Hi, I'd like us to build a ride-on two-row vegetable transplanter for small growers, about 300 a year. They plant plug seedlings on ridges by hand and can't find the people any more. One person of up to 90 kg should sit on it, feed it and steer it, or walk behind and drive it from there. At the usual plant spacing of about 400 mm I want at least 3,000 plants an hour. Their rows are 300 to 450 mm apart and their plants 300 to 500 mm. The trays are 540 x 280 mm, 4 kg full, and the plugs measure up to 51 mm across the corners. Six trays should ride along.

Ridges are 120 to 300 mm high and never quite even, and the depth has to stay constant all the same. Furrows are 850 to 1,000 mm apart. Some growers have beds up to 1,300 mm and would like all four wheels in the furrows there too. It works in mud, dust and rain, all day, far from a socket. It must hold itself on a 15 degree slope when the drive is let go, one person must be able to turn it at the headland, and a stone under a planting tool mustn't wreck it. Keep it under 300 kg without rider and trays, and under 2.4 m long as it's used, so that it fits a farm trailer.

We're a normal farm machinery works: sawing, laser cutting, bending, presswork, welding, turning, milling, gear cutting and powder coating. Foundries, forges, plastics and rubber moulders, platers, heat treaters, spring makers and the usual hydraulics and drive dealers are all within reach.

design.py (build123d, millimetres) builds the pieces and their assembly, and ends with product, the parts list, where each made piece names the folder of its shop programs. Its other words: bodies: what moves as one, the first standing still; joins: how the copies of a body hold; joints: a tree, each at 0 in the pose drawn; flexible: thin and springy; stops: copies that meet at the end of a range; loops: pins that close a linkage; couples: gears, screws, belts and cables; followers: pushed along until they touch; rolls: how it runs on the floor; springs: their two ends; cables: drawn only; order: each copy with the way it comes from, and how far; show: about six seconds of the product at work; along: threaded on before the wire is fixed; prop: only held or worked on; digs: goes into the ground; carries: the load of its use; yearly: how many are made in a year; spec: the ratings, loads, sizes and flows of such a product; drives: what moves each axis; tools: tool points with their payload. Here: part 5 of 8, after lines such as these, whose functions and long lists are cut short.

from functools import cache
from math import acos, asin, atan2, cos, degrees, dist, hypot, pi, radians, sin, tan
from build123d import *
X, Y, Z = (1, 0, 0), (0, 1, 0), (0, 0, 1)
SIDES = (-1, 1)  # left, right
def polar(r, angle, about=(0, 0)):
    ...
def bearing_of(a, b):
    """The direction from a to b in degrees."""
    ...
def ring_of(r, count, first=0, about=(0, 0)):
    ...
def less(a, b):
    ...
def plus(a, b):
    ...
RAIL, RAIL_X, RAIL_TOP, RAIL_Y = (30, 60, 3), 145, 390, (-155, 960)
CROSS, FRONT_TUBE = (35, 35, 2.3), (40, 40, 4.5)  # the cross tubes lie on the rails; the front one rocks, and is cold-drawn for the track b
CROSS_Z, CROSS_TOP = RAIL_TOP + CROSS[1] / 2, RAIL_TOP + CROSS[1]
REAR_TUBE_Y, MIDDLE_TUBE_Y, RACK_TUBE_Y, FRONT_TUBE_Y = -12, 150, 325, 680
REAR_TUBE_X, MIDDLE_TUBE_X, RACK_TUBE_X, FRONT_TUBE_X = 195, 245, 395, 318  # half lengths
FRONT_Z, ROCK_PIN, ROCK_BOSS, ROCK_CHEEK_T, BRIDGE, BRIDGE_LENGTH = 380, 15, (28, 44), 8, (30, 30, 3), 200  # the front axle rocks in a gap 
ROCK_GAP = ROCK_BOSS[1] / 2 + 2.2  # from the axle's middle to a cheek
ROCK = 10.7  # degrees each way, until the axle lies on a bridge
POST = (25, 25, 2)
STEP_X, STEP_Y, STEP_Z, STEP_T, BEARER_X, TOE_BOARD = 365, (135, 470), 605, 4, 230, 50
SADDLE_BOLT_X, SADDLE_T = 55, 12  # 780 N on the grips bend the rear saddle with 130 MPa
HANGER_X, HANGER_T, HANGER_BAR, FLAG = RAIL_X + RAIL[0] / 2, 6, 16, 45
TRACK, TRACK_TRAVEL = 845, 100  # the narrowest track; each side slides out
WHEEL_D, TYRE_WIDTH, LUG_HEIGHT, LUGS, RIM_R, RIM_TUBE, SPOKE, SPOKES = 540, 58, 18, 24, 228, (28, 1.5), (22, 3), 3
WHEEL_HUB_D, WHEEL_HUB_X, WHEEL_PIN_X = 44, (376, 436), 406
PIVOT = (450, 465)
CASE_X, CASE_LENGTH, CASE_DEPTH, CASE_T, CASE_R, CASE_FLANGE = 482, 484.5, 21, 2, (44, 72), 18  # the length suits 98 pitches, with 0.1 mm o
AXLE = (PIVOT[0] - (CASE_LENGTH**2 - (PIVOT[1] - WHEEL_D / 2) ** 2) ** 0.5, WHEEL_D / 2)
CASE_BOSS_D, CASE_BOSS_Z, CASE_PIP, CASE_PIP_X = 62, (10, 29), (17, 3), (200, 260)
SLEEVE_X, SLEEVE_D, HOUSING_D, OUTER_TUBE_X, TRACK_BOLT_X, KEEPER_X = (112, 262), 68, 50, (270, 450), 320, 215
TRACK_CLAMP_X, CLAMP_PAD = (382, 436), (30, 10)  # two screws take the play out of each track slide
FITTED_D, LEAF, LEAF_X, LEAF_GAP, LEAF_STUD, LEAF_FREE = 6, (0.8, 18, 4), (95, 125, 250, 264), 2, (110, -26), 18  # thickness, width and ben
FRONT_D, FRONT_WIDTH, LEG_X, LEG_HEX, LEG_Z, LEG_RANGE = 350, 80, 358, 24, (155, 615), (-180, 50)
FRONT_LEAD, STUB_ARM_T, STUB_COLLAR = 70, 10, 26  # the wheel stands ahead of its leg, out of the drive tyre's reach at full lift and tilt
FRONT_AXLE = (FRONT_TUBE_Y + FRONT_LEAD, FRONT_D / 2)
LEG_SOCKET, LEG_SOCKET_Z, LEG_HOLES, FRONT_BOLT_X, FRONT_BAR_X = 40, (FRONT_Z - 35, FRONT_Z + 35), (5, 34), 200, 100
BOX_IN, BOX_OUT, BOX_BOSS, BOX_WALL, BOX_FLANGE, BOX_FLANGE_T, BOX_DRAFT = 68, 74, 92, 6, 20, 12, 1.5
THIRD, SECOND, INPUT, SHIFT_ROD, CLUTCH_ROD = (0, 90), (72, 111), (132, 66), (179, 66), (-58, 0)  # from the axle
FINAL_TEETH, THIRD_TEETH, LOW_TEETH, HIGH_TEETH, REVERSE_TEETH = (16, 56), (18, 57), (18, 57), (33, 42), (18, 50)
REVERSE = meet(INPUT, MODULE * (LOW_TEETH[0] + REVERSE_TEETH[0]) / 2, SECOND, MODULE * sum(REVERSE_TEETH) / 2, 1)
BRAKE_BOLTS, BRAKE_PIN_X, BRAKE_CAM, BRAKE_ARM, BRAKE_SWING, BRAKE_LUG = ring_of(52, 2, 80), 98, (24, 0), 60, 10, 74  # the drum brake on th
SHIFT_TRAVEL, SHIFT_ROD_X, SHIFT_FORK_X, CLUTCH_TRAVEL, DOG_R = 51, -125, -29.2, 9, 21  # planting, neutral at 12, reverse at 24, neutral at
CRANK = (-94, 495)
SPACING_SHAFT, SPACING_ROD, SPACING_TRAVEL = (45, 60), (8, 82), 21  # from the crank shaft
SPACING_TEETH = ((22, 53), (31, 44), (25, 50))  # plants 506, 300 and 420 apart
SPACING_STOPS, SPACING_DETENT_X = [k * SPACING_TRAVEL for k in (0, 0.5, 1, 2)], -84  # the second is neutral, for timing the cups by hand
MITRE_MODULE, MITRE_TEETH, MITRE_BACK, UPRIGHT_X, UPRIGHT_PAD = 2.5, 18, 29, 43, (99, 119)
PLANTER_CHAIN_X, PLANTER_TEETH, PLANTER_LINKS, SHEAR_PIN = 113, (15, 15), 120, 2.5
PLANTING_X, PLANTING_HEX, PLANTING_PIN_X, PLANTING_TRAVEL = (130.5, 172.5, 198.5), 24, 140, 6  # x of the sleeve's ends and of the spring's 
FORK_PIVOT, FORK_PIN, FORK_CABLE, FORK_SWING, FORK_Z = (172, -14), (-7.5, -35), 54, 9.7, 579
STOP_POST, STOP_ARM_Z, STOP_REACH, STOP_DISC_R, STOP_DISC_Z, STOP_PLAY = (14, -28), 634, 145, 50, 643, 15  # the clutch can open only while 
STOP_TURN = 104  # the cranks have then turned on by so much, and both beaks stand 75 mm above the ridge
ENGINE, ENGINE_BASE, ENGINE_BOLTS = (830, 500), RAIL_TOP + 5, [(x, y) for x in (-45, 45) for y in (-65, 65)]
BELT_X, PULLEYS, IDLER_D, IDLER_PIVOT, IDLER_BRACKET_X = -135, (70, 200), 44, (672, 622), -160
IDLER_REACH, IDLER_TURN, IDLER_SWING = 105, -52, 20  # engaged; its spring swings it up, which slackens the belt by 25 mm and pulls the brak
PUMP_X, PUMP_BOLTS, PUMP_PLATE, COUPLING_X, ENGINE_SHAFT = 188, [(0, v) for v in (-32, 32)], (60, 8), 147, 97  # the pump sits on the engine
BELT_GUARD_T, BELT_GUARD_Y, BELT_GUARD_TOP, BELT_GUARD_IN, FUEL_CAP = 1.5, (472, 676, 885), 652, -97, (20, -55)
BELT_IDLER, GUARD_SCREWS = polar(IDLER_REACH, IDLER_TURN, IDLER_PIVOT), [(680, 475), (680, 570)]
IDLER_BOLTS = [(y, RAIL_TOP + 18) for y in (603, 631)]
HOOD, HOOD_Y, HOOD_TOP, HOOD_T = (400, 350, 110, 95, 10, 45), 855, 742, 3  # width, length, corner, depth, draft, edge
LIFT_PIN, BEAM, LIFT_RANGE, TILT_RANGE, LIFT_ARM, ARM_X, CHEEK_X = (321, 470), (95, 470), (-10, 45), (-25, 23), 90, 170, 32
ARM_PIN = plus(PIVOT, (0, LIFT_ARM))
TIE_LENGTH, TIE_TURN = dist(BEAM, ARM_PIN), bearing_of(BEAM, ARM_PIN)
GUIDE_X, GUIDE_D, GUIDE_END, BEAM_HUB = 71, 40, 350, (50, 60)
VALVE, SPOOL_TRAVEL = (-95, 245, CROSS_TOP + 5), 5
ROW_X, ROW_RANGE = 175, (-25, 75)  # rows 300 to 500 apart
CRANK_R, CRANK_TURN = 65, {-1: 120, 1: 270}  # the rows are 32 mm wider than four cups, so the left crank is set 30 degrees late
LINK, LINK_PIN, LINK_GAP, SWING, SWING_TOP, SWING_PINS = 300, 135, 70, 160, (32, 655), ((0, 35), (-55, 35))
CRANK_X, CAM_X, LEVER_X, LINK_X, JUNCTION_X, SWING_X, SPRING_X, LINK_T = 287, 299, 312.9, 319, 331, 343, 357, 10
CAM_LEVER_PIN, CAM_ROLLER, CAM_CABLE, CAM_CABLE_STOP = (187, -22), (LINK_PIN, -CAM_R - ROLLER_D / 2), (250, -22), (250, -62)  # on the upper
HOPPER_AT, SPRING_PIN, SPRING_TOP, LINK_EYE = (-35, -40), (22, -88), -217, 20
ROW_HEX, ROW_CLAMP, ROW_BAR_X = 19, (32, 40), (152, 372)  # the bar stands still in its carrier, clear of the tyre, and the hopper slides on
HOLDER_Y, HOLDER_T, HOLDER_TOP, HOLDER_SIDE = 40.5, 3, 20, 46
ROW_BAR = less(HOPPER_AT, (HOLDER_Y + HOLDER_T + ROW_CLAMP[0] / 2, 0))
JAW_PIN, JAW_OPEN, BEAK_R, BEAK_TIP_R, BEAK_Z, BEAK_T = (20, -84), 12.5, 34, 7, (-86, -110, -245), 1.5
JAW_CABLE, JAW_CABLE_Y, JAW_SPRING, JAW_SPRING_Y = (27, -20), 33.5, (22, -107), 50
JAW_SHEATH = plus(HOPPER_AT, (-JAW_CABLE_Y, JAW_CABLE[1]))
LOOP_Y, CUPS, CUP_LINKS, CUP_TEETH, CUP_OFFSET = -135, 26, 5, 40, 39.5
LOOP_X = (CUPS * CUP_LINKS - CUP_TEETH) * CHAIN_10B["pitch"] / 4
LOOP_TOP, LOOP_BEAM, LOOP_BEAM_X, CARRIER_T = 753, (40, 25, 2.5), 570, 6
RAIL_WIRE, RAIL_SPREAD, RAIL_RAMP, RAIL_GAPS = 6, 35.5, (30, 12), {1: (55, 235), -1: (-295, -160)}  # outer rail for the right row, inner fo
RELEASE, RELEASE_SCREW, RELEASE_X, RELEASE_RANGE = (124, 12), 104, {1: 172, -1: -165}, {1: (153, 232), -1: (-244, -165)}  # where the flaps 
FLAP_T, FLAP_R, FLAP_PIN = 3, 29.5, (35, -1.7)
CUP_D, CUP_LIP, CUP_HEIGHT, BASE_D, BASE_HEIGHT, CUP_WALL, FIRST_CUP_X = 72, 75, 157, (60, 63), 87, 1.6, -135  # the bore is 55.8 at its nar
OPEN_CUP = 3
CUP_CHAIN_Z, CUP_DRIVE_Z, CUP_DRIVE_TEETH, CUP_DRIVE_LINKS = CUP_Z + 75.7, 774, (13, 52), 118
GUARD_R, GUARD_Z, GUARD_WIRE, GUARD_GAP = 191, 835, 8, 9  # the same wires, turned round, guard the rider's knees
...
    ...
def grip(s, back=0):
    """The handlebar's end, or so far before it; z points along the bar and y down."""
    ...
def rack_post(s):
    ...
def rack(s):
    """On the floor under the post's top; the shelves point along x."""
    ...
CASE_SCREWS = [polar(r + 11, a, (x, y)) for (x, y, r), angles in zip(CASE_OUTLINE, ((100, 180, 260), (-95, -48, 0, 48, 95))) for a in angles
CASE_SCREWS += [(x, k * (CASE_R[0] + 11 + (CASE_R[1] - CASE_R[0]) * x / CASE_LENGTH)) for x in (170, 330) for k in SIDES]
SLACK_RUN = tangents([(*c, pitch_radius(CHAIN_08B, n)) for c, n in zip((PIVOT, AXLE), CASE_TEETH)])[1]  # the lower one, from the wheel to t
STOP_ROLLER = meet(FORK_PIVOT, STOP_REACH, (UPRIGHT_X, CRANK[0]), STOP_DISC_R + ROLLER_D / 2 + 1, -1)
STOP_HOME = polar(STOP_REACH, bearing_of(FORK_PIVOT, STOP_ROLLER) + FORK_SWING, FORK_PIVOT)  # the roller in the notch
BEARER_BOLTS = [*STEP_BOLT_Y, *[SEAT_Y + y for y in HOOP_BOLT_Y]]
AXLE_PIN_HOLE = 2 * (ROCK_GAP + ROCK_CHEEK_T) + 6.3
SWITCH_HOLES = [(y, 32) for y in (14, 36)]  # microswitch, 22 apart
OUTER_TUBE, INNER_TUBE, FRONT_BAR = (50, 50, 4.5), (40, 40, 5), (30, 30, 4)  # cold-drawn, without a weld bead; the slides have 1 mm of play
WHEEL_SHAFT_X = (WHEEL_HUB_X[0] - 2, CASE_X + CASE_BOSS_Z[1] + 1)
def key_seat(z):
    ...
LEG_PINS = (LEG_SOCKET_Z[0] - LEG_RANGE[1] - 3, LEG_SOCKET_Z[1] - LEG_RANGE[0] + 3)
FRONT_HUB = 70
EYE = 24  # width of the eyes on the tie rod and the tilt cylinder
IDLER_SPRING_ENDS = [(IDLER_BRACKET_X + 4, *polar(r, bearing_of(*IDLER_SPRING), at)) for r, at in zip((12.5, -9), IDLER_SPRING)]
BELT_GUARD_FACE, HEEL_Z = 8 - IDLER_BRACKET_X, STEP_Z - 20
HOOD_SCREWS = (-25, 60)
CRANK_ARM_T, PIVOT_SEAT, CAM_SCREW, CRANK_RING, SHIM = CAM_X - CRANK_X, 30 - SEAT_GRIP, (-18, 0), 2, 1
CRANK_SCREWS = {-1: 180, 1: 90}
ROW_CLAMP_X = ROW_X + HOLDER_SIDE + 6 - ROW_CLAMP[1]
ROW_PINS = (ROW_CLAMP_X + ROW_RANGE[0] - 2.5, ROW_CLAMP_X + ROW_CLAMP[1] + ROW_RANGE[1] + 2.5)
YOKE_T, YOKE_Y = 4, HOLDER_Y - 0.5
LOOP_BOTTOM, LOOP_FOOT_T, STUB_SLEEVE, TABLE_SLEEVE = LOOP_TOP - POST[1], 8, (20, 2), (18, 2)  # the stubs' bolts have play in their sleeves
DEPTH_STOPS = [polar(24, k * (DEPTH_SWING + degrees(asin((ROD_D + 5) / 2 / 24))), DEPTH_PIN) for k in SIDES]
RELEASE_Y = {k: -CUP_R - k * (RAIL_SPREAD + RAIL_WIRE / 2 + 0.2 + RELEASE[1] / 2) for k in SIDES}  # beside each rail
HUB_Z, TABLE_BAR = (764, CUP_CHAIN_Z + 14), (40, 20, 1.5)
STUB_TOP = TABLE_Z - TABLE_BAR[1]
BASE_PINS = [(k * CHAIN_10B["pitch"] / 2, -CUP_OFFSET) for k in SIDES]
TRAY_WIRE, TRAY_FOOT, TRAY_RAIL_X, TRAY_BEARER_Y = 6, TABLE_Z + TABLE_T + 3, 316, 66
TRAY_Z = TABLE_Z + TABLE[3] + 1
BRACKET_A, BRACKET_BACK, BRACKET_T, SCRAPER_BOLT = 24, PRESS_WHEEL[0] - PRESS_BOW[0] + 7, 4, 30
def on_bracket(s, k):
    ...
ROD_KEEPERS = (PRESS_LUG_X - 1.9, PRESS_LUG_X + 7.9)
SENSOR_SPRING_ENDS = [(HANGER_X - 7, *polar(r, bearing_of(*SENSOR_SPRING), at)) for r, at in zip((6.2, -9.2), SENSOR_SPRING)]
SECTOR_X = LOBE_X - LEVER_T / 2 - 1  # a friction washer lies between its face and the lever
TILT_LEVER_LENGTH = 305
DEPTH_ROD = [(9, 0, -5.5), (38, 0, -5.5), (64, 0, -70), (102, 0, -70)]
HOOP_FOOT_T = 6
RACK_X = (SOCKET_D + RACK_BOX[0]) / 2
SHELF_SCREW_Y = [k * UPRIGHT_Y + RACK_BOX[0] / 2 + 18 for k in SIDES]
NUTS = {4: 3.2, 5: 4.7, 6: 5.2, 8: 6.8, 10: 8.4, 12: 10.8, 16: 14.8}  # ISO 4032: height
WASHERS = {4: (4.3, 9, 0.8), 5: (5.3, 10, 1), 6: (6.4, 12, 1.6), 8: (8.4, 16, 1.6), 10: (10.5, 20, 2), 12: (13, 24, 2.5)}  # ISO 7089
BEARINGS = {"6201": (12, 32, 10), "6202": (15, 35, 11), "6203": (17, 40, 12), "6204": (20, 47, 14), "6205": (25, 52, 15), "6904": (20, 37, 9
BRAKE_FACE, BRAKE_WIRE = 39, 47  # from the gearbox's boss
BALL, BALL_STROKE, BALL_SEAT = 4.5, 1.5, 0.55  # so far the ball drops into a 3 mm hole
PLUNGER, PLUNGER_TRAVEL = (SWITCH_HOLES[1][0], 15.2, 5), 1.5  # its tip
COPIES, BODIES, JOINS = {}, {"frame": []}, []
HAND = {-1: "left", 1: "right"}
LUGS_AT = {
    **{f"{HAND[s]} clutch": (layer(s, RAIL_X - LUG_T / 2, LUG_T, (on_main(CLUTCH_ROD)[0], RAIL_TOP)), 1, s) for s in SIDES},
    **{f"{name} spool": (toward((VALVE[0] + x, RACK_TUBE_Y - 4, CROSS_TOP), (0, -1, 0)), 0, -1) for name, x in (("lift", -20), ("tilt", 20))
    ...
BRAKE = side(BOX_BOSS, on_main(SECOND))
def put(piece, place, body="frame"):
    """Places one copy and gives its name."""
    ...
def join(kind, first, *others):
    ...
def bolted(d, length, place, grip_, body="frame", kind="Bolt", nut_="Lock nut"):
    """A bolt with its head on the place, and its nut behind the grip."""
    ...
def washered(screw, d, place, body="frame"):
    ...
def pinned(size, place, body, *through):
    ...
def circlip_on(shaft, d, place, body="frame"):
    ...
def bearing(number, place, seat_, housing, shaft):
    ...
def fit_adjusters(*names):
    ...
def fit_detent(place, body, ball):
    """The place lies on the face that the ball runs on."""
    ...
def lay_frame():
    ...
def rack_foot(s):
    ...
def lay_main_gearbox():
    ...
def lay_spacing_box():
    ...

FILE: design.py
def lay_pivot(s):
    pivot, square = f"{HAND[s]} pivot", upright(s, 0, PIVOT)
    sleeve = put("Pivot sleeve", outward(s, SLEEVE_X[0], PIVOT), pivot)
    tube, floor = put("Outer track tube", square * Pos(0, 0, OUTER_TUBE_X[0]), pivot), square * toward((0, -OUTER_TUBE[1] / 2, 0), (0, -1, 0))
    join("weld", put("Pivot end plate", square * Pos(0, 0, SLEEVE_X[1]), pivot), sleeve, tube)
    join("weld", put("Clamp pad", floor, pivot), tube)
    for x in TRACK_CLAMP_X:
        put("Bolt M10x25", floor * Pos(0, x, 25 - (OUTER_TUBE[1] - INNER_TUBE[1]) / 2), pivot)
    join("weld", sleeve, *[put("Lift arm", layer(s, x, 8, PIVOT, 90), pivot) for x in (ARM_X - EYE / 2 - 8.5, ARM_X + EYE / 2 + 0.5)])
    join("press", sleeve, *[put("Bush 50x55x25", outward(s, x, PIVOT), pivot) for x in (SLEEVE_X[0], SLEEVE_X[1] - 25)])
    put("Bolt M8x12", across(outward(s, 0, PIVOT), KEEPER_X) * Pos(0, 0, SLEEVE_D / 2), pivot)


def lay_drive_wheel(s):
    hand, square, hub = HAND[s], upright(s, 0, PIVOT), outward(s, 0, AXLE, CASE_SPROCKET_TURN[1])
    box, pinion, wheel = [f"{hand} {part}" for part in ("case", "pinion", "wheel")]
    for k in SIDES:
        shell = put("Case shell", case_shell(s, k), box)
        seats = [case_shell(s, k) * Pos(x, 0, CASE_BOSS_Z[0]) for x in (0, CASE_LENGTH)]
        bosses = [join("weld", put("Case boss", seat_, box), shell) for seat_ in seats]
        if k < 0:
            join("weld", put("Inner track tube", square * Pos(0, 0, OUTER_TUBE_X[0]), box), bosses[0])
            join("weld", put("Case doubler", case_shell(s, k) * Pos(0, 0, CASE_DEPTH), box), shell, bosses[0])
        for seat_, boss, shaft in zip(seats, bosses, (pinion, wheel)):
            bearing("6205", seat_, boss, box, shaft)
        if k == -s:
            leaf = side(s * CASE_X, SLACK_RUN[1], bearing_of(SLACK_RUN[1], SLACK_RUN[0]))
            stud = leaf * Pos(*LEAF_STUD, CASE_T - CASE_DEPTH)
            join("weld", put("Weld stud M6x10", stud, box), shell)
            put("Chain tensioner", leaf, box)
            put("Lock nut M6", stud * Pos(0, 0, LEAF[0]), box)
    spindle = outward(s, CASE_X - 25, PIVOT, AXLE_TURN)
    put("Case pinion", spindle, pinion)
    pinned("4x24", across(spindle, 18.2, Y), pinion, put("Track shaft", spindle * Pos(0, 0, -200), pinion))
    put("Wheel shaft", hub * Pos(0, 0, WHEEL_SHAFT_X[0]), wheel)
    put("Key 8x7x50", hub * key_seat(WHEEL_PIN_X), wheel)
    put("Wheel sprocket", hub * Pos(0, 0, CASE_X - 9.8), wheel)
    put("Case chain", side(s * CASE_X, (0, 0)), box)
    for p in CASE_SCREWS:
        put("Shoulder screw 6x3.8", case(s) * Pos(*p, CASE_T), box)
        put("Lock nut M5", case(s) * downward(*p, -CASE_T), box)
    join("press", put("Case plug", case(s) * Pos(0, 0, CASE_BOSS_Z[1]), box), bosses[0])
    washered("Bolt M10x16", 10, hub * Pos(0, 0, WHEEL_SHAFT_X[1]), wheel)
    centre = hub * Pos(0, 0, TRACK / 2)
    nave, rim = put("Wheel hub", hub * Pos(0, 0, WHEEL_HUB_X[0]) * Rot(0, 0, 90), wheel), put("Wheel rim", centre, wheel)
    for p in ring_of(1, SPOKES, 90):
        join("weld", put("Spoke", centre * Plane((0, 0, 0), Z, (*p, 0)).location, wheel), nave, rim)
    join("overmould", put("Drive tyre", centre, wheel), rim)
    bolted(8, 60, across(hub, WHEEL_PIN_X) * Pos(0, 0, WHEEL_HUB_D / 2), WHEEL_HUB_D, wheel)
    stop = across(square, TRACK_BOLT_X, Y) * Pos(0, 0, OUTER_TUBE[1] / 2)
    put("Large washer M8", stop, box)
    put("Bolt M8x12", stop * Pos(0, 0, 2), box)


def lay_front_axle():
    along = lambda y: toward((0, FRONT_TUBE_Y + y, FRONT_Z), Y)
    boss = join("weld", put("Axle boss", along(-ROCK_BOSS[1] / 2), "front axle"), put("Front cross tube", side(-FRONT_TUBE_X, (FRONT_TUBE_Y, FRONT_Z)), "front axle"))
    join("press", boss, *[put("Bush 15x21x24", toward((0, FRONT_TUBE_Y + k * (ROCK_BOSS[1] / 2 + 2), FRONT_Z), (0, -k, 0)), "front axle") for k in SIDES])
    pin = along(-ROCK_GAP - ROCK_CHEEK_T - 4)
    pinned("4x24", across(pin, AXLE_PIN_HOLE), "frame", join("press", put("Axle pin", pin), "Axle cheek-1"))

def lay_front_wheel(s):
    bar, leg, wheel = [f"{HAND[s]} front {part}" for part in ("bar", "leg", "wheel")]
    post, axle = Pos(s * LEG_X, FRONT_TUBE_Y, 0) * Rot(0, 0, -90 * s), outward(s, 0, FRONT_AXLE)
    tube = join("weld", put("Front track bar", upright(s, FRONT_BAR_X, (FRONT_TUBE_Y, FRONT_Z)), bar), put("Leg socket", post * Pos(0, 0, LEG_SOCKET_Z[0]), bar))
    join("weld", put("Nut plate", Pos(s * FRONT_BOLT_X, FRONT_TUBE_Y, FRONT_Z + FRONT_BAR[1] / 2 - FRONT_BAR[2] - 8) * Rot(0, 0, 90 - 90 * s), bar), tube)
    shank_, flat = put("Front leg", post * Pos(0, 0, LEG_Z[0]), leg), LEG_X + LEG_HEX / 2
    join("weld", put("Stub arm", layer(s, flat, STUB_ARM_T, (FRONT_TUBE_Y, FRONT_AXLE[1])), leg), shank_, put("Stub axle", axle * Pos(0, 0, flat), leg))
    for z in LEG_PINS:
        pinned("6x45", across(post, z, Y), leg, shank_)
    put("Bolt M8x16", across(post, LEG_SOCKET_Z[1] - 12, Y) * Pos(0, 0, LEG_HEX / 2 + 16), bar)
    put("Front rim", axle * Pos(0, 0, TRACK / 2), wheel)
    put("Front tyre", axle * Pos(0, 0, TRACK / 2), wheel)
    circlip_on(f"Stub axle-{1 + (s > 0)}", 20, axle * Pos(0, 0, (TRACK + FRONT_HUB) / 2 + 0.25), leg)
    clamp = Pos(s * FRONT_BOLT_X, FRONT_TUBE_Y, FRONT_Z + FRONT_TUBE[1] / 2)
    put("Large washer M8", clamp, bar)
    put("Bolt M8x20", clamp * Pos(0, 0, 2), bar)


def along_tie(x, at):
    return Plane((x, *at), (0, *polar(1, TIE_TURN + 90)), (0, *polar(1, TIE_TURN))).location


def fit_clevis_pin(piece, s, x, at, grip_, body, *cheeks):
    pin = join("press", put(piece, inward(s, x + 4, at), body), *cheeks)
    circlip_on(pin, 20, inward(s, x - grip_ - 0.25, at, 180), body)


def lay_lift():
    put("Lift cylinder", toward((0, *LIFT_PIN), (0, -1, 0), Z), "lift cylinder")
    put("Lift rod", toward((0, *BEAM), (0, -1, 0), Z), "lift")
    fit_clevis_pin("Cylinder pin", 1, CHEEK_X + 8, LIFT_PIN, 2 * CHEEK_X + 16, "frame", "Lift cheek-1", "Lift cheek-2")
    eyes = [put(piece, layer(-1, ARM_X - EYE / 2, EYE, at), "tie") for piece, at in (("Beam eye", BEAM), ("Tie eye", ARM_PIN))]
    join("weld", put("Tie rod", along_tie(-ARM_X, BEAM) * Pos(0, 0, 23), "tie"), *eyes)
    put("Tilt cylinder", along_tie(ARM_X, BEAM), "tilt cylinder")
    put("Tilt rod", along_tie(ARM_X, ARM_PIN), "tilt rod")
    hub = join("weld", put("Beam hub", side(GUIDE_X - BEAM_HUB[1] / 2, BEAM), "lift"), put("Guide bar", toward((GUIDE_X, BEAM[0] + BEAM_HUB[0] / 2, BEAM[1]), Y), "lift"))
    beam = put("Lift beam", side(-ARM_X - EYE / 2 - 5.5, BEAM), "lift")
    pinned("6x45", Pos(GUIDE_X, *BEAM), "lift", beam, hub)
    pinned("6x45", Pos(0, *BEAM), "lift", beam, "Lift rod-1")
    for s in SIDES:
        circlip_on(beam, 30, outward(s, ARM_X + EYE / 2 + 0.25, BEAM), "lift")
        fit_clevis_pin("Arm pin", s, ARM_X + EYE / 2 + 8.5, ARM_PIN, EYE + 17, f"{HAND[s]} pivot", f"Lift arm-{2 + s}", f"Lift arm-{3 + s}")
    put("Valve", Pos(VALVE))
    for x, body in ((-20, "lift spool"), (20, "tilt spool")):
        put("Valve spool", toward(plus(VALVE, (x, -15, 25)), Y, Z), body)
    for y in (-28, 28):
        bolted(6, 65, Pos(plus(VALVE, (0, y, 50))), 55, kind="Cap screw")


def lay_engine():
    for piece in ("Engine", "Engine covers"):
        put(piece, Pos(0, ENGINE[0], ENGINE_BASE))
    put("Engine shaft", outward(-1, 70, ENGINE), "engine shaft")
    put("Engine pulley", outward(-1, -BELT_X, ENGINE), "engine shaft")
    coupling, pump = outward(-1, COUPLING_X, ENGINE), outward(-1, PUMP_X, ENGINE)
    put("Pump coupling", coupling, "engine shaft")
    put("Set screw M6x8", across(coupling, 10, (-1, 0, 0)) * Pos(0, 0, 9 + 8), "engine shaft")
    put("Pump", pump)
    put("Pump shaft", pump, "engine shaft")
    for p in PUMP_BOLTS:
        put("Cap screw M6x25", pump * Pos(*p, 10))
    for x, y in ENGINE_BOLTS:
        put("Bolt M8x16", downward(x, ENGINE[0] + y, RAIL_TOP))
    for p in IDLER_BOLTS:
        put("Bolt M8x16", outward(-1, 8 - IDLER_BRACKET_X, p))
    put("V-belt", side(BELT_X, (0, 0)))
    put("Idler arm", side(IDLER_BRACKET_X + 0.1, IDLER_PIVOT, IDLER_TURN), "idler arm")
    put("Belt idler centre", side(IDLER_BRACKET_X + 8.1, BELT_IDLER), "idler arm")
    put("Belt idler", side(BELT_X - 11, BELT_IDLER), "belt idler")
    put("Bolt M10x40", side(IDLER_BRACKET_X + 38.1, BELT_IDLER), "idler arm")
    put("Shoulder screw 10x8.2", side(IDLER_BRACKET_X + 8.2, IDLER_PIVOT))
    put("Idler spring", toward(IDLER_SPRING_ENDS[0], less(*IDLER_SPRING_ENDS[::-1])))


def fit_hood():
    join("weld", put("Belt guard", toward((0, 0, 0), Y, (-1, 0, 0))), put("Heel guard", Pos(0, 0, 0)))
    for p in GUARD_SCREWS:
        washered("Bolt M6x10", 6, outward(-1, BELT_GUARD_FACE + BELT_GUARD_T, p))
    join("weld", put("Hood bracket", side(0, (0, 0))), put("Heat shield", toward((0, 0, 0), Y, (-1, 0, 0))))
    for x in (-15, 15):
        bolted(8, 45, toward((x, RAIL_Y[1] + RAIL[0] + 5, RAIL_TOP - RAIL[1] / 2), Y), RAIL[0] + 5)
    put("Hood", Pos(0, HOOD_Y, HOOD_TOP - HOOD[3]))
    for y in HOOD_SCREWS:
        washered("Pan screw M5x10", 5, Pos(0, HOOD_Y + y, HOOD_TOP))


def fit_pivot(s, at, link_, body, holder, outside=False):
    """A link turns on the inner face of a plate, a swing arm on its outer face."""
    place = outward(s, JUNCTION_X + LINK_T, at) if outside else inward(s, JUNCTION_X, at)
    put("Shim 10x16", place, holder)
    bearing("3200", place * Pos(0, 0, SHIM), link_, body, holder)
    put("Shim 10x16", place * Pos(0, 0, SHIM + BEARINGS["3200"][2]), holder)
    put("Bolt M10x25", place * Pos(0, 0, 2 * SHIM + BEARINGS["3200"][2]), holder)


def lay_planter(s):
    upper, lower, junction, carrier, lever_, box = [f"{HAND[s]} {part}" for part in ("upper link", "lower link", "junction", "carrier", "cam lever", "hopper")]
    pin, front, rear, bar = CRANK_PIN[s], JUNCTION[s], LINK_END[s], plus(LINK_END[s], ROW_BAR)
    arm = layer(s, CRANK_X, CRANK_ARM_T, CRANK, CRANK_TURN[s])
    put("Crank ring", inward(s, CRANK_X, CRANK), "crank")
    put("Crank arm", arm, "crank")
    put("Bolt M6x16", across(arm, CRANK_ARM_T / 2, (*polar(1, CRANK_SCREWS[s]), 0)) * Pos(0, 0, ROW_HEX / 2 + 16), "crank")
    put("Jaw cam", layer(s, CAM_X, 8, pin, CRANK_TURN[s]), "crank")
    put("Bolt M6x16", outward(s, CAM_X + 8, polar(CAM_SCREW[0], CRANK_TURN[s], pin)), "crank")
    put("Crank spacer", outward(s, CAM_X + 8, pin), "crank")
    link_ = put("Upper link", layer(s, LINK_X, LINK_T, front, LINK_TURN[s]), upper)
    bearing("6201", outward(s, LINK_X, pin), link_, upper, "crank")
    join("press", link_, put("Cable stop", inward(s, LINK_X + LINK_T, on_link(s, CAM_CABLE_STOP), LINK_TURN[s] + 180 * (s < 0)), upper))
    for at, holder in ((front, junction), (rear, carrier)):
        fit_pivot(s, at, link_, upper, holder)
    put("Cam lever", layer(s, LEVER_X, 6, on_link(s, CAM_LEVER_PIN), LINK_TURN[s]), lever_)
    roller = outward(s, LEVER_X, on_link(s, CAM_ROLLER), LINK_TURN[s])
    put("Cam roller", roller, lever_)
    put("Roller spacer", roller * Pos(0, 0, 6), lever_)
    put("Lock nut M6", roller * Pos(0, 0, 9), lever_)
    put("Shoulder screw 10x6.2", inward(s, LEVER_X - 0.1, on_link(s, CAM_LEVER_PIN)), upper)
    link_ = put("Lower link", layer(s, LINK_X, LINK_T, below(front), LINK_TURN[s]), lower)
    for at, holder in ((front, junction), (rear, carrier)):
        fit_pivot(s, below(at), link_, lower, holder)
    put("Junction plate", layer(s, JUNCTION_X, LINK_T, front), junction)
    along = outward(s, 0, bar, 90 * s)  # y points back
    row_bar = join("weld", put("Row bar", along * Pos(0, 0, ROW_BAR_X[0]), carrier), put("Carrier plate", layer(s, JUNCTION_X, LINK_T, rear), carrier))
    for piece, x in (("Bolt M8x35", 35), ("Lock nut M8", LINK_T)):
        put(piece, outward(s, JUNCTION_X + x, plus(rear, SPRING_PIN)), carrier)
    holder = put("Holder top", hopper(s) * Pos(0, 0, HOLDER_TOP - HOLDER_T), box)
    end = join("weld", put("Holder side", hopper(s) * side(HOLDER_SIDE, (0, 0)), box), holder)
    for k in SIDES:
        cheek = join("weld", put("Holder cheek", hopper(s) * toward((0, k * HOLDER_Y, 0), (0, k, 0), (-k, 0, 0)), box), holder, end)
        if k == -s:
            join("weld", cheek, put("Row clamp", along * Pos(0, 0, ROW_CLAMP_X), box))
    for k, part in ((1, "outer jaw"), (-1, "inner jaw")):
        body = f"{HAND[s]} {part}"
        join("weld", put("Jaw yoke", jaw(s, k), body), put("Beak half", jaw(s, k), body))
        for way in SIDES:
            put("Shoulder screw 6x3.6", hopper(s) * toward((k * JAW_PIN[0], way * (YOKE_Y + 3.6), JAW_PIN[1]), (0, way, 0)), body)
        bolted(4, 20, hopper(s) * toward((k * JAW_SPRING[0], -s * (YOKE_Y + 16), JAW_SPRING[1]), (0, -s, 0)), 16 - NUTS[4], body, "Cap screw", "Nut")
    put("Jaw spring", hopper(s) * toward((2.5 - JAW_SPRING[0], -s * JAW_SPRING_Y, JAW_SPRING[1]), X), box)
    put("Cable adjuster", outward(s, ROW_X + HOLDER_SIDE + 6, plus(rear, JAW_SHEATH)), box)
    join("snap", put("Funnel", hopper(s), box), holder)
    for x in ROW_PINS:
        pinned("5x28", across(along, x, Y), carrier, row_bar)
    put("Bolt M6x16", across(along, ROW_CLAMP_X + ROW_CLAMP[1] / 2, Y) * Pos(0, 0, ROW_HEX / 2 + 16), box)
    put("Shoulder screw 12x30", outward(s, LINK_X + LINK_T, pin), "crank")


def hang_planter(s):
    for p, part in zip(SWING_PINS, ("front", "rear")):
        body, ends = f"{HAND[s]} {part} swing arm", (plus(SWING_TOP, p), plus(JUNCTION[s], p))
        arm = put("Swing arm", layer(s, SWING_X, LINK_T, ends[0], SWING_TURN[s]), body)
        for at, holder in zip(ends, ("frame", f"{HAND[s]} junction")):
            fit_pivot(s, at, arm, body, holder, True)
    low, high = SPRING_ENDS[s]
    put(f"{HAND[s].title()} balance spring", toward(low, less(high, low)) * Pos(0, 0, 9))


def lay_cup_loop():
    level = LOOP_TOP - POST[1] / 2
    front = put("Loop front tube", side(-LOOP_X - 28, (REAR_TUBE_Y, level)))
    beam = put("Loop beam", side(-LOOP_BEAM_X, (LOOP_Y, level)))
    carriers = [put("Middle carrier", Pos(0, LOOP_Y, LOOP_TOP))]
    for s in SIDES:
        leg = join("weld", put("Loop post", Pos(s * RAIL_X, REAR_TUBE_Y, CROSS_TOP + LOOP_FOOT_T)), front, put("Loop foot", Pos(s * RAIL_X, REAR_TUBE_Y, CROSS_TOP)))
        ties = [join("weld", put("Loop tie", toward((s * x, LOOP_Y + LOOP_BEAM[0] / 2, level), Y)), front, beam) for x in (RAIL_X, JUNCTION_X + LINK_T / 2)]
        join("weld", put("Swing bracket", layer(s, JUNCTION_X, LINK_T, (0, 0))), front, ties[1])
        carriers.append(put(f"{HAND[s].title()} rail carrier", Pos(s * LOOP_X, LOOP_Y, LOOP_TOP)))
        join("weld", put("Beam sleeve", Pos(s * LOOP_X, LOOP_Y, LOOP_BOTTOM)), beam)
    join("weld", put("Chain guard", side(0, (0, 0))), leg)
    fork_ = Pos(*FORK_PIVOT, FORK_Z)
    join("weld", put("Planting bracket", fork_ * Pos(0, 0, 6.1)), leg, put("Short cable lug", LUGS_AT["planting"][0]))
    crank_, roller = put("Planting crank", fork_, "planting crank"), downward(*STOP_ROLLER, STOP_ARM_Z + 6)
    pinned("6x12", fork_ * Pos(*FORK_PIN, 0), "planting crank", crank_)
    join("weld", put("Stop post", fork_ * Pos(*STOP_POST, 6), "planting crank"), crank_, put("Stop arm", Pos(*FORK_PIVOT, STOP_ARM_Z), "planting crank"))
    for piece, z in (("Cam roller", 0), ("Roller spacer", 6), ("Lock nut M6", 9)):
        put(piece, roller * Pos(0, 0, z), "planting crank")
    notch = Pos(UPRIGHT_X, CRANK[0], STOP_DISC_Z) * Rot(0, 0, bearing_of((UPRIGHT_X, CRANK[0]), STOP_HOME) + STOP_TURN)
    hub = join("weld", put("Stop disc hub", UPRIGHT * Pos(0, 0, STOP_DISC_Z), "upright shaft"), put("Stop disc", notch, "upright shaft"))
    pinned("4x24", across(UPRIGHT, STOP_DISC_Z + 16), "upright shaft", hub)
    put("Shoulder screw 10x6.2", fork_ * downward(0, 0, -0.1))
    for tube in (front, beam):
        join("weld", tube, *carriers)
    for piece in ("Outer flap rail", "Inner flap rail"):
        join("weld", put(piece, Pos(0, LOOP_Y, LOOP_TOP + CARRIER_T + RAIL_WIRE / 2)), *carriers)
    for half in (Pos(0, LOOP_Y, 0), Pos(0, LOOP_Y + GUARD_GAP, 0) * Rot(0, 0, 180)):
        face = -GUARD_R - GUARD_WIRE / 2
        join("weld", put("Guard post", half * toward((0, face + CARRIER_T, LOOP_TOP + CARRIER_T), (0, -1, 0))), carriers[0])
        for s in SIDES:
            join("weld", put(f"{HAND[s].title()} guard", half * Pos(0, 0, GUARD_Z)), put("Guard lug", half * toward((s * GUARD_SCREW_X, face, GUARD_Z), (0, -1, 0))))
            for z in GUARD_SCREW_Z:
                put("Pan screw M5x10", half * toward((s * GUARD_SCREW_X, face - GUARD_LUG[2], z), (0, -1, 0)))
    join("weld", beam, put("Short cable lug", LUGS_AT["depth lever"][0]))
    join("press", put("Bush 15x21x24", downward(UPRIGHT_X, CRANK[0], LOOP_TOP + CARRIER_T + 2)), carriers[0])
    for s in SIDES:
        join("press", put("Tube plug", outward(s, LOOP_BEAM_X, (LOOP_Y, level), 90)), beam)
        for x in (-35, 35):
            bolted(8, 60, Pos(s * RAIL_X + x, REAR_TUBE_Y, CROSS_TOP + LOOP_FOOT_T), CROSS[1] + LOOP_FOOT_T)
        put("Sprocket stub", Pos(s * LOOP_X, LOOP_Y, LOOP_TOP + CARRIER_T))
        washered("Bolt M12x55", 12, downward(s * LOOP_X, LOOP_Y, LOOP_BOTTOM))
        put("Release slide", Pos(RELEASE_X[s], LOOP_Y + RELEASE_Y[s], LOOP_TOP + CARRIER_T), f"{HAND[s]} release")
        washered("Cap screw M5x12", 5, downward(RELEASE_X[s] + RELEASE_SCREW, LOOP_Y + RELEASE_Y[s], LOOP_TOP), f"{HAND[s]} release")
    fit_adjusters("depth lever", "planting")
    pinned("4x24", across(UPRIGHT, CUP_DRIVE_Z + 11), "upright shaft", put("Upright pinion", UPRIGHT * Pos(0, 0, CUP_DRIVE_Z - 13), "upright shaft"))
    for s, turn_ in zip(SIDES, CUP_SPROCKET_TURN):
        body, axis = f"{HAND[s]} cup sprocket", Pos(s * LOOP_X, LOOP_Y, 0)
        hub = join("weld", put("Sprocket hub", axis * Pos(0, 0, HUB_Z[0]), body), put("Cup sprocket", axis * Pos(0, 0, CUP_CHAIN_Z - 4) * Rot(0, 0, turn_), body))
        if s < 0:
            join("weld", hub, put("Loop drive sprocket", axis * Pos(0, 0, CUP_DRIVE_Z - 2.5) * Rot(0, 0, CUP_DRIVE_TURN[1]), body))
        join("press", hub, *[put("Bush 20x26x20", axis * end, body) for end in (Pos(0, 0, HUB_Z[0] - 2), downward(0, 0, HUB_Z[1] + 2))])
        circlip_on(f"Sprocket stub-{1 + (s > 0)}", 20, axis * Pos(0, 0, HUB_Z[1] + 2.25))
    put("Loop drive chain", Pos(0, 0, CUP_DRIVE_Z))
    chain = put("Cup chain", Pos(0, 0, CUP_CHAIN_Z))
    for k in range(CUPS):
        base, hinge = put("Cup base" if k % 2 else "Blue cup base", cup(k)), flap_hinge(k)
        put("Flap", hinge * Rot(0 if k % 2 else 180, 0, 0), "flap" if k == OPEN_CUP else "frame")
        join("press", base, chain, put("Spring pin 3x20", hinge * toward((0, -10, 0), Y)))
        join("snap", put("Cup", cup(k) * Pos(0, 0, BASE_HEIGHT)), base)
        join("press", put("Push-on clip", cup(k) * Pos(*BASE_PINS[1], BASE_HEIGHT)), chain)
    bar = put("Table bar", side(-LOOP_X - 25, (LOOP_Y, TABLE_Z - TABLE_BAR[1] / 2)))
    join("weld", bar, *[put("Table sleeve", Pos(s * LOOP_X, LOOP_Y, STUB_TOP)) for s in SIDES])
    put("Table", downward(0, LOOP_Y, TABLE_Z + TABLE[3]))
    rail, bearers = put("Tray rail", Pos(0, LOOP_Y, 0)), [put("Tray bearer", Pos(0, LOOP_Y + k * TRAY_BEARER_Y, 0)) for k in SIDES]
    for s in SIDES:
        join("weld", put("Tray foot", Pos(s * LOOP_X, LOOP_Y, TABLE_Z + TABLE_T) * Rot(0, 0, 90 - 90 * s)), rail, *bearers)
        put("Bolt M10x40", Pos(s * LOOP_X, LOOP_Y, TRAY_FOOT))
    join("rests", put("Seedling tray", Pos(-20, LOOP_Y, TRAY_Z)), *bearers)


def flap_hinge(k):
    return cup(k) * Pos(FLAP_PIN[0], 0, FLAP_PIN[1])


def fit_pivot_bar(at, screw):
    join("weld", put("Pivot bar", side(-HANGER_X - HANGER_T - 4, at)), put("Pivot flag", side(HANGER_X + HANGER_T, at)))
    put(screw, side(HANGER_X + HANGER_T + 4, plus(at, (0, FLAG))))


def lay_sensor():
    sleeve = put("Sensor sleeve", side(0.5 - HANGER_X, SENSOR_PIVOT), "sensor")
    join("weld", put("Skid", side(0, SENSOR_PIVOT), "sensor"), sleeve, put("Skid bar", side(-230, plus(SENSOR_PIVOT, (-190, SKID[2][1] + 8.5))), "sensor"))
    join("weld", sleeve, *[put(piece, layer(s, HANGER_X - 8, 6, SENSOR_PIVOT), "sensor") for s, piece in zip(SIDES, ("Sensor finger", "Sensor stop"))])
    fit_pivot_bar(SENSOR_PIVOT, "Cap screw M6x25")
    put("Sensor spring", toward(SENSOR_SPRING_ENDS[0], less(*SENSOR_SPRING_ENDS[::-1])))
    join("press", put("Depth rocker", side(ROCKER_X + 0.1, ROCKER), "depth rocker"), put("Cable stop", inward(1, ROCKER_X + 0.1 + LINK_T, plus(ROCKER, (0, SENSOR_CABLE)), 90), "depth rocker"))
    put("Shoulder screw 10x8.2", side(ROCKER_X + 0.2 + ROCKER_T, ROCKER))
    put("Ridge switch", side(-HANGER_X, SENSOR_PIVOT))
    put("Switch plunger", side(-HANGER_X, SENSOR_PIVOT) * toward(PLUNGER, Y), "switch plunger")
    for p in SWITCH_HOLES:
        put("Pan screw M3x16", side(10 - HANGER_X, plus(SENSOR_PIVOT, p)))


def lay_press_wheels():
    for s in SIDES:
        arm = f"{HAND[s]} press arm"
        tube = join("weld", put(f"{HAND[s].title()} press arm", Pos(0, 0, 0), arm), put("Press sleeve", outward(s, PRESS_ARM_X - PRESS_SLEEVE / 2, PRESS_PIVOT), arm))
        bow = put("Press bow", Pos(s * ROW_X, *PRESS_BOW), arm)
        join("weld", put("Press lug", layer(s, PRESS_LUG_X, 6, (0, 0)), arm), tube, bow)
        join("weld", bow, *[put(f"{HAND[k].title()} wheel bracket", on_bracket(s, k), arm) for k in SIDES])
        for k in SIDES:
            wheel, axle = f"{HAND[s]} row {HAND[k]} wheel", press_wheel(s, k)
            hub = put("Press hub", axle * Rot(180, 0, 0), wheel)
            join("overmould", put("Press tyre", axle, wheel), hub)
            bearing("3201", axle * Pos(0, 0, -8), hub, wheel, arm)
            put("Press spacer", axle * Pos(0, 0, 8), arm)
            bolted(12, 55, axle * downward(0, 0, -8), 8 + BRACKET_A + BRACKET_T, arm)
            put("Scraper", on_bracket(s, k) * side(0, (0, 0)), arm)
            washered("Bolt M6x16", 6, on_bracket(s, k) * toward((0, -BRACKET_BACK - BRACKET_T - 2, SCRAPER_BOLT), (0, -1, 0)), arm)
            put("Lock nut M6", on_bracket(s, k) * toward((0, -BRACKET_BACK, SCRAPER_BOLT), Y), arm)
    collars = [outward(s, PRESS_ARM_X + x, PRESS_PIVOT, 270) for s in SIDES for x in (-PRESS_SLEEVE / 2 - 12.2, PRESS_SLEEVE / 2 + 0.2)]
    for place in collars:
        put("Shaft collar", place)
    fit_pivot_bar(PRESS_PIVOT, "Bolt M6x10")
    for place in collars:
        put("Set screw M6x8", across(place, 6) * Pos(0, 0, HANGER_BAR / 2 + 8))


def fit_rod_collar(place, body):
    put("Rod collar", place, body)
    put("Set screw M6x8", across(place, ROD_COLLAR[1] / 2) * Pos(0, 0, ROD_D / 2 + 8), body)


def lay_press_rod(s):
    body = f"{HAND[s]} press rod"
    rod = put(f"{HAND[s].title()} press rod", Pos(0, 0, 0), body)
    put("Ballast", on_rod(s, BALLAST_Z), body)
    put("Cap screw M6x25", across(on_rod(s, BALLAST_Z), 28) * Pos(0, 0, ROD_D / 2 + 25), body)
    fit_rod_collar(on_rod(s, ROD_COLLAR_Z[0]), body)
    fit_rod_collar(on_rod(s, ROD_COLLAR_Z[1]), body)
    for x in ROD_KEEPERS:
        pinned("3x20", toward((s * x, *ROD_PIN), Y), body, rod)
    join("press", put("Rod knob", on_rod(s, ROD_TOP[1]) * Pos(0, 0, -25), body), rod)


DETENTS = {"gear lever": ("gear detent", side(SECTOR_X, polar(DETENT_R, LEVER_TURN[1], LEVER_PIN))), "seat lift": ("lift detent", side(PANEL_X + PANEL_T, (PANEL_Y[1] + LIFT_DETENT_R, PANEL_Z)))}
STAYS = ("gear lever", "seat lift", "seat planting")
DAMPED = ("clutch lever", "tilt lever")


def fit_lever(piece, grip_, s, x, at, turn_, length, body, stop=0):
    """The lever stands on a shoulder screw. One that stays where it is set is pressed on a friction washer by a disc spring; its pin runs in a slot."""
    stays = body in STAYS
    if stays:
        put("Friction washer", outward(s, x, at))
    inside = x + (1 if stays else 0.1)
    place = layer(s, inside, LEVER_T, at, turn_)
    blade = put(piece, place, body)
    if body in DETENTS:
        fit_detent(DETENTS[body][1], body, DETENTS[body][0])
    join("press", blade, put(grip_, place * Plane((length - 47, 0, LEVER_T / 2), Y, X).location, body))
    if stop:
        pinned("6x12", outward(s, inside, polar(stop, turn_, at)), body, blade)
    if stays:
        put("Lever spring", outward(s, inside + LEVER_T, at))
    if body in DAMPED:
        put("Wave washer M10", outward(s, inside + LEVER_T, at))
    shoulder = 12 if stays else 6.7 if body in DAMPED else 6.2
    put(f"Shoulder screw 10x{shoulder}", outward(s, x + shoulder, at))

def lay_handlebar():
    spine, spacer, shaft = put("Spine", Pos(0, 0, 0)), put("Handle spacer", side(-SPINE[0] / 2, BAR_BOLT)), put("Lever shaft", side(-SECTOR_X, LEVER_PIN))
    join("weld", spine, put("Tilt lever stud", side(TILT_LEVER_X, TILT_LEVER_PIN)), *[put("Spine saddle", Pos(0, y, RAIL_TOP - SADDLE_T)) for y in (REAR_TUBE_Y, MIDDLE_TUBE_Y)])
    guide, seat_ = put("Rod guide", Pos(0, 0, ROD_GUIDE_Z)), put("Console seat", CONSOLE * Pos(0, 0, CONSOLE_SEAT - 5))
    for s in SIDES:
        join("weld", put("Handle lug", layer(s, SPINE[0] / 2, 6, (0, 0))), spine, spacer, shaft, guide, seat_)
        join("weld", put("Gear sector" if s > 0 else "Clutch sector", layer(s, SECTOR_X - SECTOR_T, SECTOR_T, LEVER_PIN, LEVER_TURN[s])), shaft)
    join("weld", guide, put("Short cable lug", LUGS_AT["clutch lever"][0]), put("Spine cable lug", LUGS_AT["gear lever"][0]))
    join("weld", spine, put("Spine cable lug", LUGS_AT["tilt lever"][0]))
    join("press", put("Spine plug", toward(SPINE_PATH[0], Y)), spine)
    fit_adjusters("clutch lever", "gear lever", "tilt lever")
    for s in SIDES:
        for y in (REAR_TUBE_Y, MIDDLE_TUBE_Y):
            bolted(8, 60, downward(s * SADDLE_BOLT_X, y, RAIL_TOP - SADDLE_T), CROSS[1] + SADDLE_T)
    bar = join("weld", put("Handlebar", Pos(0, 0, 0), "handlebar"), *[put("Bar quadrant", layer(s, LUG_X, 6, BAR_ROOT[1:], BAR_BOLT_TURN - BAR_SWING / 2), "handlebar") for s in SIDES])
    for s in SIDES:
        put("Washer M12", outward(s, LUG_X + 6, BAR_BOLT))
    bolted(12, 90, side(LUG_X + 6 + WASHERS[12][2], BAR_BOLT), 2 * (LUG_X + 6 + WASHERS[12][2]))
    put("Console", CONSOLE)
    for piece, at in zip(("Stop switch", "Buzzer"), SWITCH_SPOTS):
        put(piece, CONSOLE * Pos(*at, SWITCH_PAD))
        put("Panel nut", CONSOLE * downward(*at, SWITCH_PAD - CONSOLE_WALL))
    for s, grip_, body in ((-1, "Orange grip", "clutch lever"), (1, "Green grip", "gear lever")):
        put("Pan screw M5x10", CONSOLE * Pos(s * CONSOLE_SCREW_X, 0, CONSOLE_SEAT + 2.5))
        fit_lever(body.capitalize(), grip_, s, SECTOR_X, LEVER_PIN, LEVER_TURN[s], LEVER_LENGTH, body, STOP_R)
    fit_lever("Tilt lever", "Grey grip", -1, -TILT_LEVER_X, TILT_LEVER_PIN, TILT_LEVER_TURN, TILT_LEVER_LENGTH, "tilt lever")
    join("clamp", put("Throttle", grip(1, THROTTLE_BACK), "handlebar"), bar)
    put("Throttle lever", grip(1, THROTTLE_BACK), "throttle")
    for s in SIDES:
        join("clamp", put("Lever bracket", grip(s, BRACKET_ON_BAR), "handlebar"), bar)
        put("Hand lever", grip(s, BRACKET_ON_BAR), f"{HAND[s]} hand lever")
        join("press", put("Handle grip", grip(s, GRIP_LENGTH), "handlebar"), bar)
    depth = Pos(*DEPTH_PIN, LOOP_TOP)
    rod = join("weld", put("Depth lever", depth, "depth lever"), put("Depth lever hub", depth * Pos(0, 0, -11), "depth lever"))
    join("press", put("Rod knob", depth * toward(less(DEPTH_ROD[-1], (25, 0, 0)), X), "depth lever"), rod)
    for p in DEPTH_STOPS:
        pinned("5x28", Pos(*p, LOOP_TOP + CARRIER_T - 14), "frame", "Right rail carrier-1")
    put("Depth lever spring", depth * downward(0, 0, -11))
    put("Shoulder screw 8x12", depth * downward(0, 0, -12))


def lay_seat():
    floor, top = STEP_Z + STEP_T, SEAT_Z + HOOP[0] / 2
    step_ = join("weld", put("Step", toward((0, STEP_Y[0], STEP_Z), Y, (-1, 0, 0))), put("Toe board", toward((0, STEP_Y[0] + 3, floor), (0, -1, 0))))
    for s in SIDES:
        join("snap", put("Grommet", Pos(s * CABLE_WELL[0], CABLE_WELL[1], STEP_Z)), step_)
    feet = [put("Hoop foot", Pos(s * BEARER_X, SEAT_Y, STEP_Z)) for s in SIDES]
    hoop = join("weld", put("Seat hoop", Pos(0, SEAT_Y, STEP_Z + HOOP_FOOT_T)), *feet, put("Seat plate", Pos(0, SEAT_Y, top)))
    for s in SIDES:
        join("weld", put(f"{HAND[s].title()} lever panel", layer(s, PANEL_X, PANEL_T, (0, 0))), hoop, put("Cable ledge", Pos(s * (PANEL_X + PANEL_T + 10), 0, LEDGE_Z) * Rot(0, 0, 90)))
    put("Stop switch", outward(-1, PANEL_X + PANEL_T, SEAT_SWITCH))
    put("Panel nut", inward(-1, PANEL_X, SEAT_SWITCH))
    join("weld", put("Spine cable lug", LUGS_AT["toggle"][0]), "Left lever panel-1")
    fit_adjusters(*SEAT_HOOKS, "toggle")
    put("Shoulder screw 8x12", outward(-1, PANEL_X + PANEL_T + LEVER_T + 12.1, (PANEL_Y[0], PANEL_Z + TOGGLE_R)), "seat clutch")
    for s in SIDES:
        for body, y in zip(SEAT_LEVERS[s], PANEL_Y):
            piece, grip_ = {"seat clutch": ("Seat clutch lever", "Orange grip"), "seat lift": ("Lift lever", "Grey grip"), "seat planting": ("Seat lever", "Green grip"), "seat depth": ("Seat depth lever", "Grey grip")}.get(body, ("Seat lever", "Grey grip"))
            fit_lever(piece, grip_, s, PANEL_X + PANEL_T, (y, PANEL_Z), 90, SEAT_LEVER, body, -SEAT_STOP_R)
    put("Seat", Pos(0, SEAT_Y, top + 5))
    for x, y in SEAT_BOLTS:
        put("Bolt M8x16", downward(x, SEAT_Y + y, top))
    for s in SIDES:
        for y, over in zip(BEARER_BOLTS, (STEP_T, STEP_T, HOOP_FOOT_T, HOOP_FOOT_T)):
            bolted(8, 45, Pos(s * BEARER_X, y, STEP_Z + over), POST[1] + over)


def lay_rack(s):
    post, body, socket = f"{HAND[s]} rack post", f"{HAND[s]} rack", rack(s) * Rot(0, 0, 180) * downward(0, 0, RACK_TOP + SOCKET_FLOOR)
    clamp = across(Pos(0, 0, 0), SOCKET_LENGTH - 20) * Pos(0, 0, RACK_TUBE[0] / 2 + 12)
    put("Rack post", rack_post(s), post)
    put("Bolt M8x12", rack_foot(s) * clamp)
    uprights, cap = [put("Rack upright", rack(s) * Pos(RACK_X, k * UPRIGHT_Y, UPRIGHT_Z[0]), body) for k in SIDES], put("Rack socket", socket, body)
    rails = [join("weld", put("Rack rail", rack(s) * toward((RACK_X, RACK_BOX[0] / 2 - UPRIGHT_Y, z), Y), body), *uprights) for z in RACK_RAIL_Z]
    join("weld", cap, *rails[:2])
    for k, upright_ in zip(SIDES, uprights):
        join("weld", upright_, *[put("Shelf arm", rack(s) * toward((0, k * UPRIGHT_Y + RACK_BOX[0] / 2, z), X), body) for z in SHELF_Z])
    for z in SHELF_Z:
        shelf = put("Shelf", rack(s) * downward(SHELF_X, 0, z + SHELF[3]), body)
        for x in SHELF_SCREW_X:
            for y in SHELF_SCREW_Y:
                put("Tapping screw 4.8x13", rack(s) * Pos(x, y, z + SHELF_WALL), body)
        if z > SHELF_Z[0]:
            join("rests", put("Seedling tray", rack(s) * Pos(SHELF_X, 0, z + SHELF_WALL) * Rot(0, 0, 90), body), shelf)
    put("Bolt M8x12", socket * clamp, body)


lay_frame()
lay_main_gearbox()
lay_spacing_box()
for s in SIDES:
    lay_pivot(s)
lay_lift()
lay_front_axle()
for s in SIDES:
    lay_drive_wheel(s)
    lay_front_wheel(s)
lay_engine()
lay_sensor()
for s in SIDES:
    lay_planter(s)
lay_cup_loop()
lay_handlebar()
for s in SIDES:
    hang_planter(s)
    lay_press_rod(s)
lay_press_wheels()
lay_seat()
fit_hood()
for s in SIDES:
    lay_rack(s)


# ---------------------------------------------------------------- Motion

JOINTS, LOOPS, COUPLES, STOPS, SPRINGS, FOLLOWERS, CABLES = [], [], [], [], [], [], []


def of(piece, body, nth=0):
    """The name of that piece's copy in a body."""
    return [copy for copy in BODIES[body] if copy.rsplit("-", 1)[0] == piece][nth]


def hinge(body, on, at, axis=X, limits=None, kind="hinge", **words):
    JOINTS.append({"name": body, "type": kind, "on": on, "moves": body, "at": at, "axis": axis, **({"range": limits} if limits else {}), **words})


def slide(body, on, at, axis, limits, stops=(), **words):
    hinge(body, on, at, axis, limits, "slide", **words)
    STOPS.extend({"joint": body, "at": end, "between": pair} for end, pair in zip(limits, stops) if pair)


def loop(first, second, at, axis=X, **words):
    LOOPS.append({"between": [first, second], "at": at, "axis": axis, **words})


def couple(follower, driver, pieces, **words):
    COUPLES.append({"follows": follower, "drive": driver, "between": pieces, **words})


def pulled(follower, driver, ratio):
    COUPLES.append({"follows": follower, "drive": driver, "ratio": ratio, "cable": True})


def detent(ball, on, place, track):
    slide(ball, on, point(place, z=BALL / 2), heading(place), (0, BALL_STROKE - BALL_SEAT))
    FOLLOWERS.append({"joint": ball, "between": [of("Plunger ball", ball), track], "toward": -1})


def gear_train():
    """From the planters' crank shaft back to the engine, and on to the axle and the cups."""
    hinge("crank", "frame", (0, *CRANK), (-1, 0, 0))
    shafts = {"spacing shaft": on_spacing(SPACING_SHAFT), "third shaft": on_main(THIRD), "second shaft": on_main(SECOND), "input shaft": on_main(INPUT), "axle": PIVOT}
    for body, at in shafts.items():
        hinge(body, "frame", (0, *at))
    hinge("reverse idler", "frame", (-30, *on_main(REVERSE)))
    hinge("engine shaft", "frame", (-85, *ENGINE))
    hinge("idler arm", "frame", (IDLER_BRACKET_X + 4, *IDLER_PIVOT), X, (0, IDLER_SWING))
    SPRINGS.append({"copy": "Idler spring-1", "from": ["idler arm", IDLER_SPRING_ENDS[0]], "to": ["frame", IDLER_SPRING_ENDS[1]]})
    hinge("brake", "frame", point(BRAKE, *BRAKE_CAM, BRAKE_FACE), X, (0, BRAKE_SWING))
    pulled("brake", "idler arm", BRAKE_SWING / IDLER_SWING)
    hinge("belt idler", "idler arm", (BELT_X, *BELT_IDLER))
    hinge("upright shaft", "frame", point(UPRIGHT, z=CRANK[1] + UPRIGHT_PAD[0] + 8), (0, 0, -1))
    for s in SIDES:
        hinge(f"{HAND[s]} cup sprocket", "frame", (s * LOOP_X, LOOP_Y, sum(HUB_Z) / 2), (0, 0, -1))
    hinge("front axle", "frame", (0, FRONT_TUBE_Y, FRONT_Z), Y, (-ROCK, ROCK), holds_by="load")
    STOPS.extend({"joint": "front axle", "at": s * ROCK, "between": ["Front cross tube-1", f"Rail bridge-{1 + (s > 0)}"]} for s in SIDES)
    hinge("flap", "frame", point(flap_hinge(OPEN_CUP)), heading(cup(OPEN_CUP), (0, -1, 0)), (0, 90), holds_by="load")
    slide("shift rod", "frame", (0, *on_main(SHIFT_ROD)), X, (0, SHIFT_TRAVEL))
    SPRINGS.append({"copy": "Shift spring-1", "from": ["frame", (BOX_IN, *on_main(SHIFT_ROD))], "to": ["shift rod", (SHIFT_FORK_X + 8, *on_main(SHIFT_ROD))]})
    slide("sliding gear", "input shaft", (-35, *on_main(INPUT)), X, (0, SHIFT_TRAVEL))
    loop("shift rod", "sliding gear", (-25, *on_main(INPUT)), type="slot", along=Y)
    slide("spacing rod", "frame", (-80, *on_spacing(SPACING_ROD)), X, (-2 * SPACING_TRAVEL, 0), holds_by=[of("Plunger ball", "spacing detent"), "Spacing rod-1"])
    detent("spacing detent", "frame", Pos(SPACING_DETENT_X, *plus(on_spacing(SPACING_ROD), (0, 6))), "Spacing rod-1")
    slide("spacing cluster", "spacing shaft", (0, *on_spacing(SPACING_SHAFT)), X, (-2 * SPACING_TRAVEL, 0))
    loop("spacing rod", "spacing cluster", (18, *on_spacing(SPACING_SHAFT)))
    couple("spacing shaft", "crank", ["Spacing cluster-1", "Middle spacing gear-1"], ratio=SPACING_TEETH[2][1] / SPACING_TEETH[2][0])
    planting = on_spacing(SPACING_SHAFT)
    hinge("clutch sprocket", "frame", (PLANTER_CHAIN_X + 7, *planting))
    slide("planting clutch", "spacing shaft", (sum(PLANTING_X[:2]) / 2, *planting), X, (0, PLANTING_TRAVEL))
    hinge("planting crank", "frame", (*FORK_PIVOT, FORK_Z + 3), Z, (0, FORK_SWING))
    FOLLOWERS.append({"joint": "planting clutch", "between": ["Planting sleeve-1", of("Spring pin 6x12", "planting crank")], "toward": -1})
    SPRINGS.append({"copy": "Planting spring-1", "from": ["spacing shaft", (PLANTING_X[2], *planting)], "to": ["planting clutch", (PLANTING_X[1], *planting)]})
    couple("clutch sprocket", "spacing shaft", ["Clutch sprocket-1", "Ratchet pin-1"], ratio=1)
    couple("third shaft", "clutch sprocket", ["Planter sprocket-1", "Clutch sprocket-1"], belt="Planter chain-1")
    couple("second shaft", "third shaft", ["Second pinion-1", "Third gear-1"], ratio=-THIRD_TEETH[1] / THIRD_TEETH[0])
    couple("input shaft", "second shaft", ["Sliding gear-1", "Low gear-1"], ratio=-LOW_TEETH[1] / LOW_TEETH[0])
    couple("reverse idler", "second shaft", ["Reverse idler-1", "Reverse gear-1"], ratio=-REVERSE_TEETH[1] / REVERSE_TEETH[0])
    couple("axle", "third shaft", ["Final gear-1", "Final pinion-1"], ratio=-FINAL_TEETH[0] / FINAL_TEETH[1])
    couple("engine shaft", "input shaft", ["Engine pulley-1", "Input pulley-1"], belt="V-belt-1")
    couple("belt idler", "input shaft", ["Belt idler-1", "Input pulley-1"], belt="V-belt-1", crossed=True)
    couple("upright shaft", "crank", ["Upright mitre gear-1", "Crank mitre gear-1"], ratio=1)
    couple("left cup sprocket", "upright shaft", ["Loop drive sprocket-1", "Upright pinion-1"], belt="Loop drive chain-1")
    couple("right cup sprocket", "left cup sprocket", ["Cup sprocket-2", "Cup sprocket-1"], belt="Cup chain-1")


def running_gear(s):
    hand, n, out = HAND[s], 1 + (s > 0), (s, 0, 0)
    pivot, box, pinion, wheel, clutch, rod = [f"{hand} {part}" for part in ("pivot", "case", "pinion", "wheel", "clutch", "clutch rod")]
    hinge(pivot, "frame", (s * sum(SLEEVE_X) / 2, *PIVOT), X, (-24, 48) if s > 0 else (-7, 30))
    stop = [of("Bolt M8x12", box), f"Outer track tube-{n}"]
    slide(box, pivot, (s * TRACK_BOLT_X, *PIVOT), out, (0, TRACK_TRAVEL), [stop, stop], holds_by=[of("Bolt M10x25", pivot, 1), f"Inner track tube-{n}"])
    slide(pinion, "axle", (s * 370, *PIVOT), out, (0, TRACK_TRAVEL))
    loop(box, pinion, (s * CASE_X, *PIVOT))
    hinge(wheel, box, (s * CASE_X, *AXLE))
    couple(wheel, "axle", [f"Wheel sprocket-{n}", f"Case pinion-{n}"], belt=f"Case chain-{n}")
    slide(rod, "frame", (s * 80, *on_main(CLUTCH_ROD)), out, (0, CLUTCH_TRAVEL))
    slide(clutch, "axle", (s * 21, *PIVOT), out, (0, CLUTCH_TRAVEL))
    loop(rod, clutch, (s * 23, *PIVOT), type="slot", along=Y)
    SPRINGS.append({"copy": f"Clutch spring-{n}", "from": ["axle", (s * (BOX_IN - 3), *PIVOT)], "to": [clutch, (s * 31, *PIVOT)]})
    bar, leg, front = [f"{hand} front {part}" for part in ("bar", "leg", "wheel")]
    clamp = [of("Bolt M8x20", bar), "Front cross tube-1"]
    slide(bar, "front axle", (s * FRONT_BOLT_X, FRONT_TUBE_Y, FRONT_Z), out, (0, TRACK_TRAVEL), [clamp, clamp], holds_by=[of("Large washer M8", bar), "Front cross tube-1"])
    pins = [[of("Spring pin 6x45", leg, k), f"Leg socket-{n}"] for k in (1, 0)]
    slide(leg, bar, (s * LEG_X, FRONT_TUBE_Y, sum(LEG_SOCKET_Z) / 2), Z, LEG_RANGE, pins, holds_by=[of("Bolt M8x16", bar), f"Front leg-{n}"])
    hinge(front, leg, (s * TRACK / 2, *FRONT_AXLE))


ROCKER_SWING = round(degrees(asin(DEPTH_CABLE * sin(radians(DEPTH_SWING)) / ROCKER_TAIL)), 1)
